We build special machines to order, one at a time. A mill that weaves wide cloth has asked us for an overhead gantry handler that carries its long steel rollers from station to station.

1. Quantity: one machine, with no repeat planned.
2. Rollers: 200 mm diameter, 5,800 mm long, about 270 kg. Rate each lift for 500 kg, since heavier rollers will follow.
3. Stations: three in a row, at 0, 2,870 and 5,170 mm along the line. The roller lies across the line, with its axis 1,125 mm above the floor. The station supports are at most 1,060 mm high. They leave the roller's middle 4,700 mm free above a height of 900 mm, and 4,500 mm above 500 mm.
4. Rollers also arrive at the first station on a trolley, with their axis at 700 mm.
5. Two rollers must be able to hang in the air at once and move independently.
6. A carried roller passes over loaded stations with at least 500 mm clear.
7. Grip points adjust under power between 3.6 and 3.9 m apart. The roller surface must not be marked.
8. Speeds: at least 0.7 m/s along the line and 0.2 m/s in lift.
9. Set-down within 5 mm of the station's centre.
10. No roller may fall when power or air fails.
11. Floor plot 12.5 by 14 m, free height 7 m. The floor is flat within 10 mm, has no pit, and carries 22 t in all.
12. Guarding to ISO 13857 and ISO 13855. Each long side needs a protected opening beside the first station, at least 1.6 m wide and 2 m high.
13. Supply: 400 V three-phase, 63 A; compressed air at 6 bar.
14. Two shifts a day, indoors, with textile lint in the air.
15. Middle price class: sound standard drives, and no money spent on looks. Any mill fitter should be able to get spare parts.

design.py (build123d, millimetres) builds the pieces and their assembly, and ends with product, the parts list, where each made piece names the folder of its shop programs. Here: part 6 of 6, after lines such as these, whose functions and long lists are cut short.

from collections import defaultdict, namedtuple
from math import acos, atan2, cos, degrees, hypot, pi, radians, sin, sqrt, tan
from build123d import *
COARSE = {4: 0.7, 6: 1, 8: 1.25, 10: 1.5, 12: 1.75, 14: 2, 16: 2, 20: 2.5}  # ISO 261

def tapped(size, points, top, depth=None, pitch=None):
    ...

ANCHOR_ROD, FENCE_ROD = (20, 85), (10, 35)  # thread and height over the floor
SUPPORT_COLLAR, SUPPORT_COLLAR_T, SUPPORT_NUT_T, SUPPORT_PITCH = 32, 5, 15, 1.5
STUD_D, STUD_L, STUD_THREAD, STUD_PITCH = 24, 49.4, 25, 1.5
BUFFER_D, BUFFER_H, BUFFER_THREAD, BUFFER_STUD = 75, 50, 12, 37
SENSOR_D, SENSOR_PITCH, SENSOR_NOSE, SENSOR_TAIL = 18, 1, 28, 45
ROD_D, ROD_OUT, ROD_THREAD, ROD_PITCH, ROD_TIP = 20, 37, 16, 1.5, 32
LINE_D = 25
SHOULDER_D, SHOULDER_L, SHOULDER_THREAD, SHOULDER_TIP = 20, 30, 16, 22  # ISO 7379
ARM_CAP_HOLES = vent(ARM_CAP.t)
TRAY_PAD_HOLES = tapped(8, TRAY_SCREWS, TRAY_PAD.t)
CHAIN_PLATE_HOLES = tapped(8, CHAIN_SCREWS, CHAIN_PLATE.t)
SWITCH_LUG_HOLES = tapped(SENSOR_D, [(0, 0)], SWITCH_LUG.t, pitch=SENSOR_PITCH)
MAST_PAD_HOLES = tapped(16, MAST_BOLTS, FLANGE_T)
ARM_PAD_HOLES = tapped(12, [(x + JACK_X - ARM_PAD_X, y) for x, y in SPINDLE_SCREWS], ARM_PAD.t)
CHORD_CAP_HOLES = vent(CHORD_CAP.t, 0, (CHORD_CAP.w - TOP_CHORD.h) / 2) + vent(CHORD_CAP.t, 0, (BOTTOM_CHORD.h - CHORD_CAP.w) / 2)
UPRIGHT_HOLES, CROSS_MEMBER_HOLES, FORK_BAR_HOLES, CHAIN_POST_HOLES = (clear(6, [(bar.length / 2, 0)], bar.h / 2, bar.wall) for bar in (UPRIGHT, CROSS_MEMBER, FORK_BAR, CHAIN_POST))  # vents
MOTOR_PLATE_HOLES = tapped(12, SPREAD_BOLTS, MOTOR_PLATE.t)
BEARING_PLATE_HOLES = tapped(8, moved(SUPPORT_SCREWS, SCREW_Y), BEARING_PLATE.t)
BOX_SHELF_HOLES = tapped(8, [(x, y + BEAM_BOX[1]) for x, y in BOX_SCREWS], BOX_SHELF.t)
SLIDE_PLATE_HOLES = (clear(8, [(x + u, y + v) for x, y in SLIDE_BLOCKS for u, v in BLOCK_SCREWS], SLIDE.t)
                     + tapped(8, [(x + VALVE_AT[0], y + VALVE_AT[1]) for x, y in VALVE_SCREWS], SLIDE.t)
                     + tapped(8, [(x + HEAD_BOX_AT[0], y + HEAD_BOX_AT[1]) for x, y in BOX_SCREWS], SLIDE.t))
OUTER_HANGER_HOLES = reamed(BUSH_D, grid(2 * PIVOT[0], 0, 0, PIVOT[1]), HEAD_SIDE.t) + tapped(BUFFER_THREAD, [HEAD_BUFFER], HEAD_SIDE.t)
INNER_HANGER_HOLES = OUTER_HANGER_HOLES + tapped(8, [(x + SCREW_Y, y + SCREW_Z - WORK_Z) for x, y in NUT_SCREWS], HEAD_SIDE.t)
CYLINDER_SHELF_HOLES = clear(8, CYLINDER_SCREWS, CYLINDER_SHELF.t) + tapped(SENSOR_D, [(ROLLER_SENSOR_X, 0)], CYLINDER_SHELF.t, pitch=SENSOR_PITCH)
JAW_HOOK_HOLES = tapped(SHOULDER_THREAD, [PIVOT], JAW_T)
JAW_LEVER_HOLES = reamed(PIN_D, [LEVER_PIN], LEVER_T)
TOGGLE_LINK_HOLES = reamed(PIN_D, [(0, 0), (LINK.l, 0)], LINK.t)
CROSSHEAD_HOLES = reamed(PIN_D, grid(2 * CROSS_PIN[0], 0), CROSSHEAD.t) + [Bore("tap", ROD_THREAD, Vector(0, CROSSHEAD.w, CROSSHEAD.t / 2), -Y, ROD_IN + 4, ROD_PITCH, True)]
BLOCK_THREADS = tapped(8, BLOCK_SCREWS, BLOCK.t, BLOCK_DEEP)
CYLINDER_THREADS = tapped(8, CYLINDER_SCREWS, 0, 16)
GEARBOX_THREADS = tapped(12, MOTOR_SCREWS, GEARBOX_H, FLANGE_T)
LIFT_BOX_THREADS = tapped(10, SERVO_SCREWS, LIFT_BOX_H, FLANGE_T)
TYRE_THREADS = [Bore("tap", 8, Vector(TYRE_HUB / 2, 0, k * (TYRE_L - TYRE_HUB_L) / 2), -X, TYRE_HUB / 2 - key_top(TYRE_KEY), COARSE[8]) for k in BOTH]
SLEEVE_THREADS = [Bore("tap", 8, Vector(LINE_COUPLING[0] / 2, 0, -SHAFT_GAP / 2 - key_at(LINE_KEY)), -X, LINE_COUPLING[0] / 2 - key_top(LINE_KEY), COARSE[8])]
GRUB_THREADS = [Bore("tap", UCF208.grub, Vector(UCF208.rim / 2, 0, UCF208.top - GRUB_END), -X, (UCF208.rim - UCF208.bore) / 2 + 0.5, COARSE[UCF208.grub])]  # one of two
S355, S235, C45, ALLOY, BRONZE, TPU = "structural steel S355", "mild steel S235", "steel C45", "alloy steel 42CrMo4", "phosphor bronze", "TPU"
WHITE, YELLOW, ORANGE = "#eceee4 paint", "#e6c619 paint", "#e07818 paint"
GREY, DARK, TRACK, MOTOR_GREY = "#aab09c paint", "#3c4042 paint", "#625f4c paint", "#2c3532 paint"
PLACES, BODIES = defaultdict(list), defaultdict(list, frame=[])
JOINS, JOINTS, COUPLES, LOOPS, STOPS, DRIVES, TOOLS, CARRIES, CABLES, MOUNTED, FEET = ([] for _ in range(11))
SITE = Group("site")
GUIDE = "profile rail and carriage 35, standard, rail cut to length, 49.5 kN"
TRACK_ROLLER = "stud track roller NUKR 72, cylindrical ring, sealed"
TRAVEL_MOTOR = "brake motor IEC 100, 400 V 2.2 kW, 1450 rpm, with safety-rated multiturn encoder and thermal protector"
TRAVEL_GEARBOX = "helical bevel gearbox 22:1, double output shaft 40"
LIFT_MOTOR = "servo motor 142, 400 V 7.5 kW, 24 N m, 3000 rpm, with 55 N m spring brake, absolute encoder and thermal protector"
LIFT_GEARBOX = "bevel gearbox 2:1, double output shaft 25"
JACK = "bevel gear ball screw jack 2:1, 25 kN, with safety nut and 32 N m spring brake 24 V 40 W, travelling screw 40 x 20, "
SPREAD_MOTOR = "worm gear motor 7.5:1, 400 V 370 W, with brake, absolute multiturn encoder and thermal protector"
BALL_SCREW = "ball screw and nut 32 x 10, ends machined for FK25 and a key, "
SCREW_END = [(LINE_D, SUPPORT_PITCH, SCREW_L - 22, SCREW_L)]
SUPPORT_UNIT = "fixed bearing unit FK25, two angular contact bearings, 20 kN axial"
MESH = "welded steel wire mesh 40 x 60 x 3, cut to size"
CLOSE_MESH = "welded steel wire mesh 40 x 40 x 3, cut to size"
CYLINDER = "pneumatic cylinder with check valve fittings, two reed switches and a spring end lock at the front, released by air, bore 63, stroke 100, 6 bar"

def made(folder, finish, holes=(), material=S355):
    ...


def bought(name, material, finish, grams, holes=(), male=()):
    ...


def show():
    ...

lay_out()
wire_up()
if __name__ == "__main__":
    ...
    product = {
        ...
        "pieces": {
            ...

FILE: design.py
            "Arm pad": made("arm_pad", ORANGE, ARM_PAD_HOLES),
            "Arm cap": made("arm_cap", ORANGE, ARM_CAP_HOLES),
            "Top chord": made("top_chord", ORANGE),
            "Bottom chord": made("bottom_chord", ORANGE),
            "Upright": made("upright", ORANGE, UPRIGHT_HOLES),
            "Cross member": made("cross_member", ORANGE, CROSS_MEMBER_HOLES),
            "Fork bar": made("fork_bar", ORANGE, FORK_BAR_HOLES),
            "Chain post": made("chain_post", ORANGE, CHAIN_POST_HOLES),
            "Chord cap": made("chord_cap", ORANGE, CHORD_CAP_HOLES),
            "Mast pad": made("mast_pad", ORANGE, MAST_PAD_HOLES),
            "Motor plate": made("motor_plate", ORANGE, MOTOR_PLATE_HOLES),
            "Bearing plate": made("bearing_plate", ORANGE, BEARING_PLATE_HOLES),
            "Box shelf": made("box_shelf", ORANGE, BOX_SHELF_HOLES),
            "Loop tray pad": made("tray_pad", ORANGE, TRAY_PAD_HOLES),
            "Spread switch lug": made("switch_lug", ORANGE, SWITCH_LUG_HOLES),
            "Centring fork": made("centring_fork", ORANGE),
            "Loop tray": made("loop_tray", GREY, material=S235),
            "Slide plate": made("slide_plate", ORANGE, SLIDE_PLATE_HOLES),
            "Slide rib": made("slide_rib", ORANGE),
            "Spread flag": made("lift_flag", ORANGE),
            "Chain plate": made("chain_plate", ORANGE, CHAIN_PLATE_HOLES),
            "Inner hanger": made("inner_hanger", ORANGE, INNER_HANGER_HOLES),
            "Outer hanger": made("outer_hanger", ORANGE, OUTER_HANGER_HOLES),
            "Cylinder shelf": made("cylinder_shelf", ORANGE, CYLINDER_SHELF_HOLES),
            "Guide frame": made("guide_frame", ORANGE),
            "Jaw hook": made("jaw_hook", ORANGE, JAW_HOOK_HOLES),
            "Jaw tube": made("jaw_tube", ORANGE),
            "Pad bar": made("pad_bar", ORANGE),
            "Jaw pad": made("jaw_pad", "black rubber", material=TPU),
            "Jaw face": made("jaw_face", ORANGE),
            "Jaw lever": made("jaw_lever", ORANGE, JAW_LEVER_HOLES),
            "Toggle link": made("toggle_link", "zinc steel", TOGGLE_LINK_HOLES),
            "Crosshead": made("crosshead", "bronze", CROSSHEAD_HOLES, material=BRONZE),
            "Toggle pin": made("toggle_pin", "blackened steel", material=ALLOY),
            "Pivot bush": made("pivot_bush", "bronze", material=BRONZE),
            "Rack": bought("gear rack module 4, 39 x 39, hardened and ground, butted run of 9048", "steel C45", "dark steel", 95000),
            "Mast rail": bought(GUIDE, "bearing steel", "ground steel", 17100),
            "Slide rail": bought(GUIDE, "bearing steel", "ground steel", 7560),
            "Guide block": bought(GUIDE, "bearing steel", "ground steel", 1450, BLOCK_THREADS),
            "Track roller stud": bought(TRACK_ROLLER, "bearing steel", "bright steel", 420, male=[(STUD_D, STUD_PITCH, STUD_THREAD - STUD_L, -STUD_L)]),
            "Track roller ring": bought(TRACK_ROLLER, "bearing steel", "bright steel", 600),
            "Shaft bearing housing": bought("flanged bearing unit UCF208", "cast iron", DARK, 1620),
            "Shaft bearing ring": bought("flanged bearing unit UCF208", "bearing steel", "bright steel", 280, GRUB_THREADS),
            "Screw bearing housing": bought(SUPPORT_UNIT, "steel", "blackened steel", 1250),
            "Screw bearing ring": bought(SUPPORT_UNIT, "bearing steel", "bright steel", 350),
            "Travel gearbox": bought(TRAVEL_GEARBOX, "cast iron", MOTOR_GREY, 62000, GEARBOX_THREADS),
            "Travel gearbox output": bought(TRAVEL_GEARBOX, "steel", "bright steel", 11000),
            "Travel gearbox input": bought(TRAVEL_GEARBOX, "steel", "bright steel", 2500),
            "Travel motor": bought(TRAVEL_MOTOR, "aluminium", MOTOR_GREY, 27000),
            "Travel motor rotor": bought(TRAVEL_MOTOR, "steel", "bright steel", 9000),
            "Lift gearbox": bought(LIFT_GEARBOX, "cast iron", MOTOR_GREY, 26000, LIFT_BOX_THREADS),
            "Lift gearbox output": bought(LIFT_GEARBOX, "steel", "bright steel", 4000),
            "Lift gearbox input": bought(LIFT_GEARBOX, "steel", "bright steel", 3000),
            "Lift motor": bought(LIFT_MOTOR, "aluminium", "black paint", 19000),
            "Lift motor rotor": bought(LIFT_MOTOR, "steel", "bright steel", 7000),
            "Screw jack": bought(JACK + "right hand", "cast iron", MOTOR_GREY, 25000),
            "Jack input": bought(JACK + "right hand", "steel", "bright steel", 700),
            "Jack spindle": bought(JACK + "right hand", "steel", "bright steel", 26000),
            "Left screw jack": bought(JACK + "left hand", "cast iron", MOTOR_GREY, 25000),
            "Left jack input": bought(JACK + "left hand", "steel", "bright steel", 700),
            "Left jack spindle": bought(JACK + "left hand", "steel", "bright steel", 26000),
            "Tyre coupling": bought("tyre coupling 235, 500 N m, hubs bored 40 with keyways", "steel", "black rubber", 12000, TYRE_THREADS),
            "Shaft coupling": bought("slit clamp coupling, bore 40, 1200 N m, with its screws", "steel", "bright steel", 3000),
            "Line coupling": bought("slit clamp coupling, bore 25 with keyway, 300 N m, with its screws", "steel", "bright steel", 900),
            "Sleeve coupling": bought("sleeve coupling, bore 25 with keyway", "steel", "bright steel", 790, SLEEVE_THREADS),
            "Spread gear motor": bought(SPREAD_MOTOR, "aluminium", "#2f7a55 paint", 19000),
            "Spread output": bought(SPREAD_MOTOR, "steel", "bright steel", 3000),
            "Right ball screw": bought(BALL_SCREW + "right hand", "bearing steel", "bright steel", 14500, male=SCREW_END),
            "Right ball nut": bought(BALL_SCREW + "right hand", "bearing steel", "grey steel", 950),
            "Left ball screw": bought(BALL_SCREW + "left hand", "bearing steel", "bright steel", 14500, male=SCREW_END),
            "Left ball nut": bought(BALL_SCREW + "left hand", "bearing steel", "grey steel", 950),
            "Air cylinder": bought(CYLINDER, "aluminium", "anodised aluminium", 1850, CYLINDER_THREADS),
            "Cylinder rod": bought(CYLINDER, "chromed steel C45", "chrome", 670, male=[(ROD_THREAD, ROD_PITCH, ROD_OUT, ROD_OUT + ROD_TIP)]),
            "Valve terminal": bought("valve terminal with bistable 5/2 solenoid valve, monitored spring-return enabling valve, regulator and pressure switch, 24 V 8 W", "aluminium", "anodised aluminium", 4500),
            "Column junction box": bought("junction box 200 x 150 x 130, IP65, with fuses, terminals and earth stud, keyed connectors for the column", "steel", "grey paint", 2200),
            "Bridge junction box": bought("junction box 200 x 150 x 130, IP65, with terminals, earth stud and a safe input block, keyed connectors for the bridge", "steel", "grey paint", 2200),
            "Beam junction box": bought("junction box 200 x 150 x 130, IP65, with terminals, earth stud and a safe input block, keyed connectors for the beam", "steel", "grey paint", 2200),
            "Head junction box": bought("junction box 200 x 150 x 130, IP65, with a safe 24 V input and output block, keyed connectors for the head", "steel", "grey paint", 2200),
            "Stop button": bought("emergency stop button in a box with fixing lugs, 2 NC", "PC", "red plastic", 200),
            "Reset switch": bought("key switch with spring return in a box with fixing lugs, 1 NO", "PC", "blue plastic", 220),
            "Light curtain": bought("safety light curtain bar, type 4, resolution 30, 2000 high, field 1800 above the plug and display end, 24 V 5 W", "aluminium", "#b9b46a paint", 4200),
            "Limit switch": bought("inductive proximity sensor M18 x 1 with lock nut, 24 V, flush, range 12", "brass", "nickel", 70, male=[(SENSOR_D, SENSOR_PITCH, 0, -SENSOR_NOSE)]),
            "Roller sensor": bought("laser distance sensor M18 x 1 with lock nut, 24 V, measures to 1 m within 1 mm", "brass", "nickel", 70, male=[(SENSOR_D, SENSOR_PITCH, 0, -SENSOR_NOSE)]),
            "Range finder": bought("laser distance sensor M18 x 1 with lock nut, 24 V, range 3 m, two outputs", "brass", "nickel", 70, male=[(SENSOR_D, SENSOR_PITCH, 0, -SENSOR_NOSE)]),
            "Buffer": bought("stop buffer 75 x 50 on a steel plate, one stud M12", "steel", "black rubber", 350, male=[(BUFFER_THREAD, COARSE[BUFFER_THREAD], 0, -BUFFER_STUD)]),
            "Travel buffer": bought("cellular crane buffer 100 x 100, 800 J, on a steel plate, one stud M12", "steel", "black rubber", 650, male=[(BUFFER_THREAD, COARSE[BUFFER_THREAD], 0, -BUFFER_STUD)]),
            "Chain bracket": bought("energy chain 125 x 50, 75 wide inside, cut to length, with two steel end brackets and tie combs", "steel", "black paint", 380),
            "Wide fence mesh": bought(MESH, S235, GREY, 5000),
            "Middle fence mesh": bought(MESH, S235, GREY, 4800),
            "Narrow fence mesh": bought(MESH, S235, GREY, 4100),
            "Short fence mesh": bought(CLOSE_MESH, S235, GREY, 5000),
            "Side fence mesh": bought(MESH, S235, GREY, 5000),
            "Corner fence mesh": bought(CLOSE_MESH, S235, GREY, 7400),
            "Rear fence mesh": bought(CLOSE_MESH, S235, GREY, 6450),
            "Work roller": {**bought("cloth mandrel 200 x 5800", "steel", "bright steel", 272000), "prop": True},
            "Trestle": {**bought("workshop trestle with a vee head", "steel", GREY, 14000), "prop": True},
            "Anchor rod": bought("resin anchor rod M20, 8.8", "steel", "zinc steel", 172, male=[(ANCHOR_ROD[0], COARSE[ANCHOR_ROD[0]], 0, ANCHOR_ROD[1])]),
            "Fence anchor rod": bought("wedge anchor M10", "steel", "zinc steel", 21, male=[(FENCE_ROD[0], COARSE[FENCE_ROD[0]], 0, FENCE_ROD[1])]),
            "Grout bed": bought("non-shrink grout, 60 MPa", "concrete", DARK, 6200),
            "Levelling screw": {"bought": "ISO4762 M20x60", "finish": "blackened steel"},
            "Washer M20": {"bought": "ISO7089 M20"},
            "Washer M16": {"bought": "ISO7089 M16"},
            "Washer M24": {"bought": "ISO7089 M24"},
            "Heavy washer": bought("heavy washer DIN 6340, 17 x 45 x 6", "steel", "zinc steel", 64),
            "Rod nut": {"bought": "ISO4035 M16x1.5"},
            "Bearing nut": bought("bearing lock nut M25 x 1.5, self-locking", "steel", "blackened steel", 65, tapped(LINE_D, [(0, 0)], SUPPORT_NUT_T, pitch=SUPPORT_PITCH)),
            "Nut M12": {"bought": "ISO4032 M12"},
            "Nut M20": {"bought": "ISO4032 M20"},
            "Nut M10": {"bought": "ISO4032 M10"},
            "Nut M8": {"bought": "ISO4032 M8"},
            "Pivot screw": bought("shoulder screw 20 x 30, M16, ISO 7379, 12.9, with locking patch", "alloy steel 12.9", "blackened steel", 175, male=[(SHOULDER_THREAD, COARSE[SHOULDER_THREAD], 0, -SHOULDER_TIP)]),
            "Pinion key": bought("parallel key DIN6885 A 12 x 8 x 50, steel C45", "steel C45", "bright steel", 36),
            "Tyre key": bought("parallel key DIN6885 A 12 x 8 x 40, steel C45", "steel C45", "bright steel", 28),
            "Line key": bought("parallel key DIN6885 A 8 x 7 x 25, steel C45", "steel C45", "bright steel", 10),
            "Rack dowel": {"bought": "ISO2338 8x60"},
            "Truck dowel": {"bought": "ISO2338 12x35"},
            "Circlip": {**bought("shaft circlip DIN 471 16 x 1, groove 15.2 x 1.1", "spring steel", "blackened spring steel", 0.8), "flexible": True},
            "Roller nut": {"bought": "ISO4035 M24x1.5"},
            "Bolt M14x30": {"bought": "ISO4017 M14x30"},
            "Bolt M16x40": {"bought": "ISO4017 M16x40"},
            "Bolt M16x50": {"bought": "ISO4017 M16x50"},
            "Screw M8x16": {"bought": "ISO4762 M8x16"},
            "Screw M8x25": {"bought": "ISO4762 M8x25"},
            "Screw M8x30": {"bought": "ISO4762 M8x30"},
            "Screw M8x50": {"bought": "ISO4762 M8x50"},
            "Screw M10x30": {"bought": "ISO4762 M10x30"},
            "Screw M10x45": {"bought": "ISO4762 M10x45"},
            "Screw M12x30": {"bought": "ISO4762 M12x30"},
            "Screw M12x35": {"bought": "ISO4762 M12x35"},
            "Screw M12x55": {"bought": "ISO4762 M12x55"},
            "Set screw M8x6": {"bought": "ISO4026 M8x6"},
            "Set screw M8x16": {"bought": "ISO4026 M8x16"},
        },
        "bodies": BODIES,
        "joins": JOINS,
        "joints": JOINTS,
        "stops": STOPS,
        "loops": LOOPS,
        "couples": COUPLES,
        "drives": DRIVES,
        "tools": TOOLS,
        "carries": CARRIES,
        # Supply, from a cabinet outside the cell, through the junction boxes at the columns' feet (first right: near bridge, third left: far bridge):
        #   400 V 3~ 63 A   one inverter for each motor; for each bridge: lift 16 A (32 A peak), travel 5 A (10 A peak), spread 1.2 A
        #   24 V DC 20 A    motor brakes (1.2 A each, on safe brake outputs of the inverters), jack brakes (1.7 A each, on a safe output of their own),
        #                   valve terminals (0.3 A each), input blocks, sensors, light curtains
        #   air 6 bar       filter and dump valve at the cabinet; hose 12 to the valve terminals
        # Protection: lockable isolator and 63 A fuses at the cabinet, a breaker and a braking resistor for each inverter, 4 A fuses on the 24 V branches.
        # All cables are multicore. Eight lines run from the column box over jib, travel chain and tow arm to each bridge box:
        #   3 power cables 15     one from each inverter, screened: three phases, earth and a brake pair (lift 4 mm2, travel and spread 2.5; pairs 1.5)
        #   3 encoder cables 9    one to each inverter
        #   1 control cable 14    24 V (2 x 2.5), jack brakes (2 x 2.5), safety bus (a screened quad); and the air hose
        # The spread motor's two cables, the control cable and the hose go on through the lift chain to the beam box; bus, 24 V and air through the head chains.
        # Each motor has its two leads, and each jack brake a two-core lead, from the nearest box. Sensor leads have 24 V, 0 V and two signals.
        # The earth cores join the studs of the boxes, which earth the frame, each bridge and each beam apart from the rollers and guides.
        # Safe inputs: bridge box: 2 travel and 4 lift limit switches, 2 range finders; beam box: 2 spread limit switches; head box: roller sensor,
        # cylinder switches, valve monitor; the 4 column boxes: 4 stop buttons, 2 light curtains, 2 reset switches.
        # A stop button or a curtain stops all drives, closes all brakes, sets safe torque off and drops the enabling valves. Only a reset switch,
        # outside the fence and in sight of the cell, restarts it; whoever goes in takes its key. Motor and jack brakes are tested in turn once a shift.
        # Jaws: air reaches a cylinder's opening port only through the enabling valve, which a safe output holds open while the lift stands at a station
        # and both roller sensors see the roller 10 or more off the pads, or no roller. With a roller, the lift rises only when both toggles stand past centre,
        # or both are wide open. The travel encoders keep the bridges apart; the range finders stop both at 1000 between their caps.
        # The air at the opening port also draws back the cylinder's spring lock.
        # Within 2100 of the first station the travel inverters hold a safely limited speed of 300 mm/s.
        # The control stops the lift with the jaws' centre 685 over the floor, and the heads 3950 apart.
        # Two telescopic steel props, EN 1065 class E30, come with the machine for work under a beam; they are neither drawn nor listed here.
        "cables": CABLES,
        "order": SITE.steps,
        "show": show(),
        "stands": False,
        "mounted": MOUNTED,
        "tolerances": {"together": [["Truck seat", "Truck base"]]},
        "spec": {"grams": 20_000_000, "volts": 400},
    }
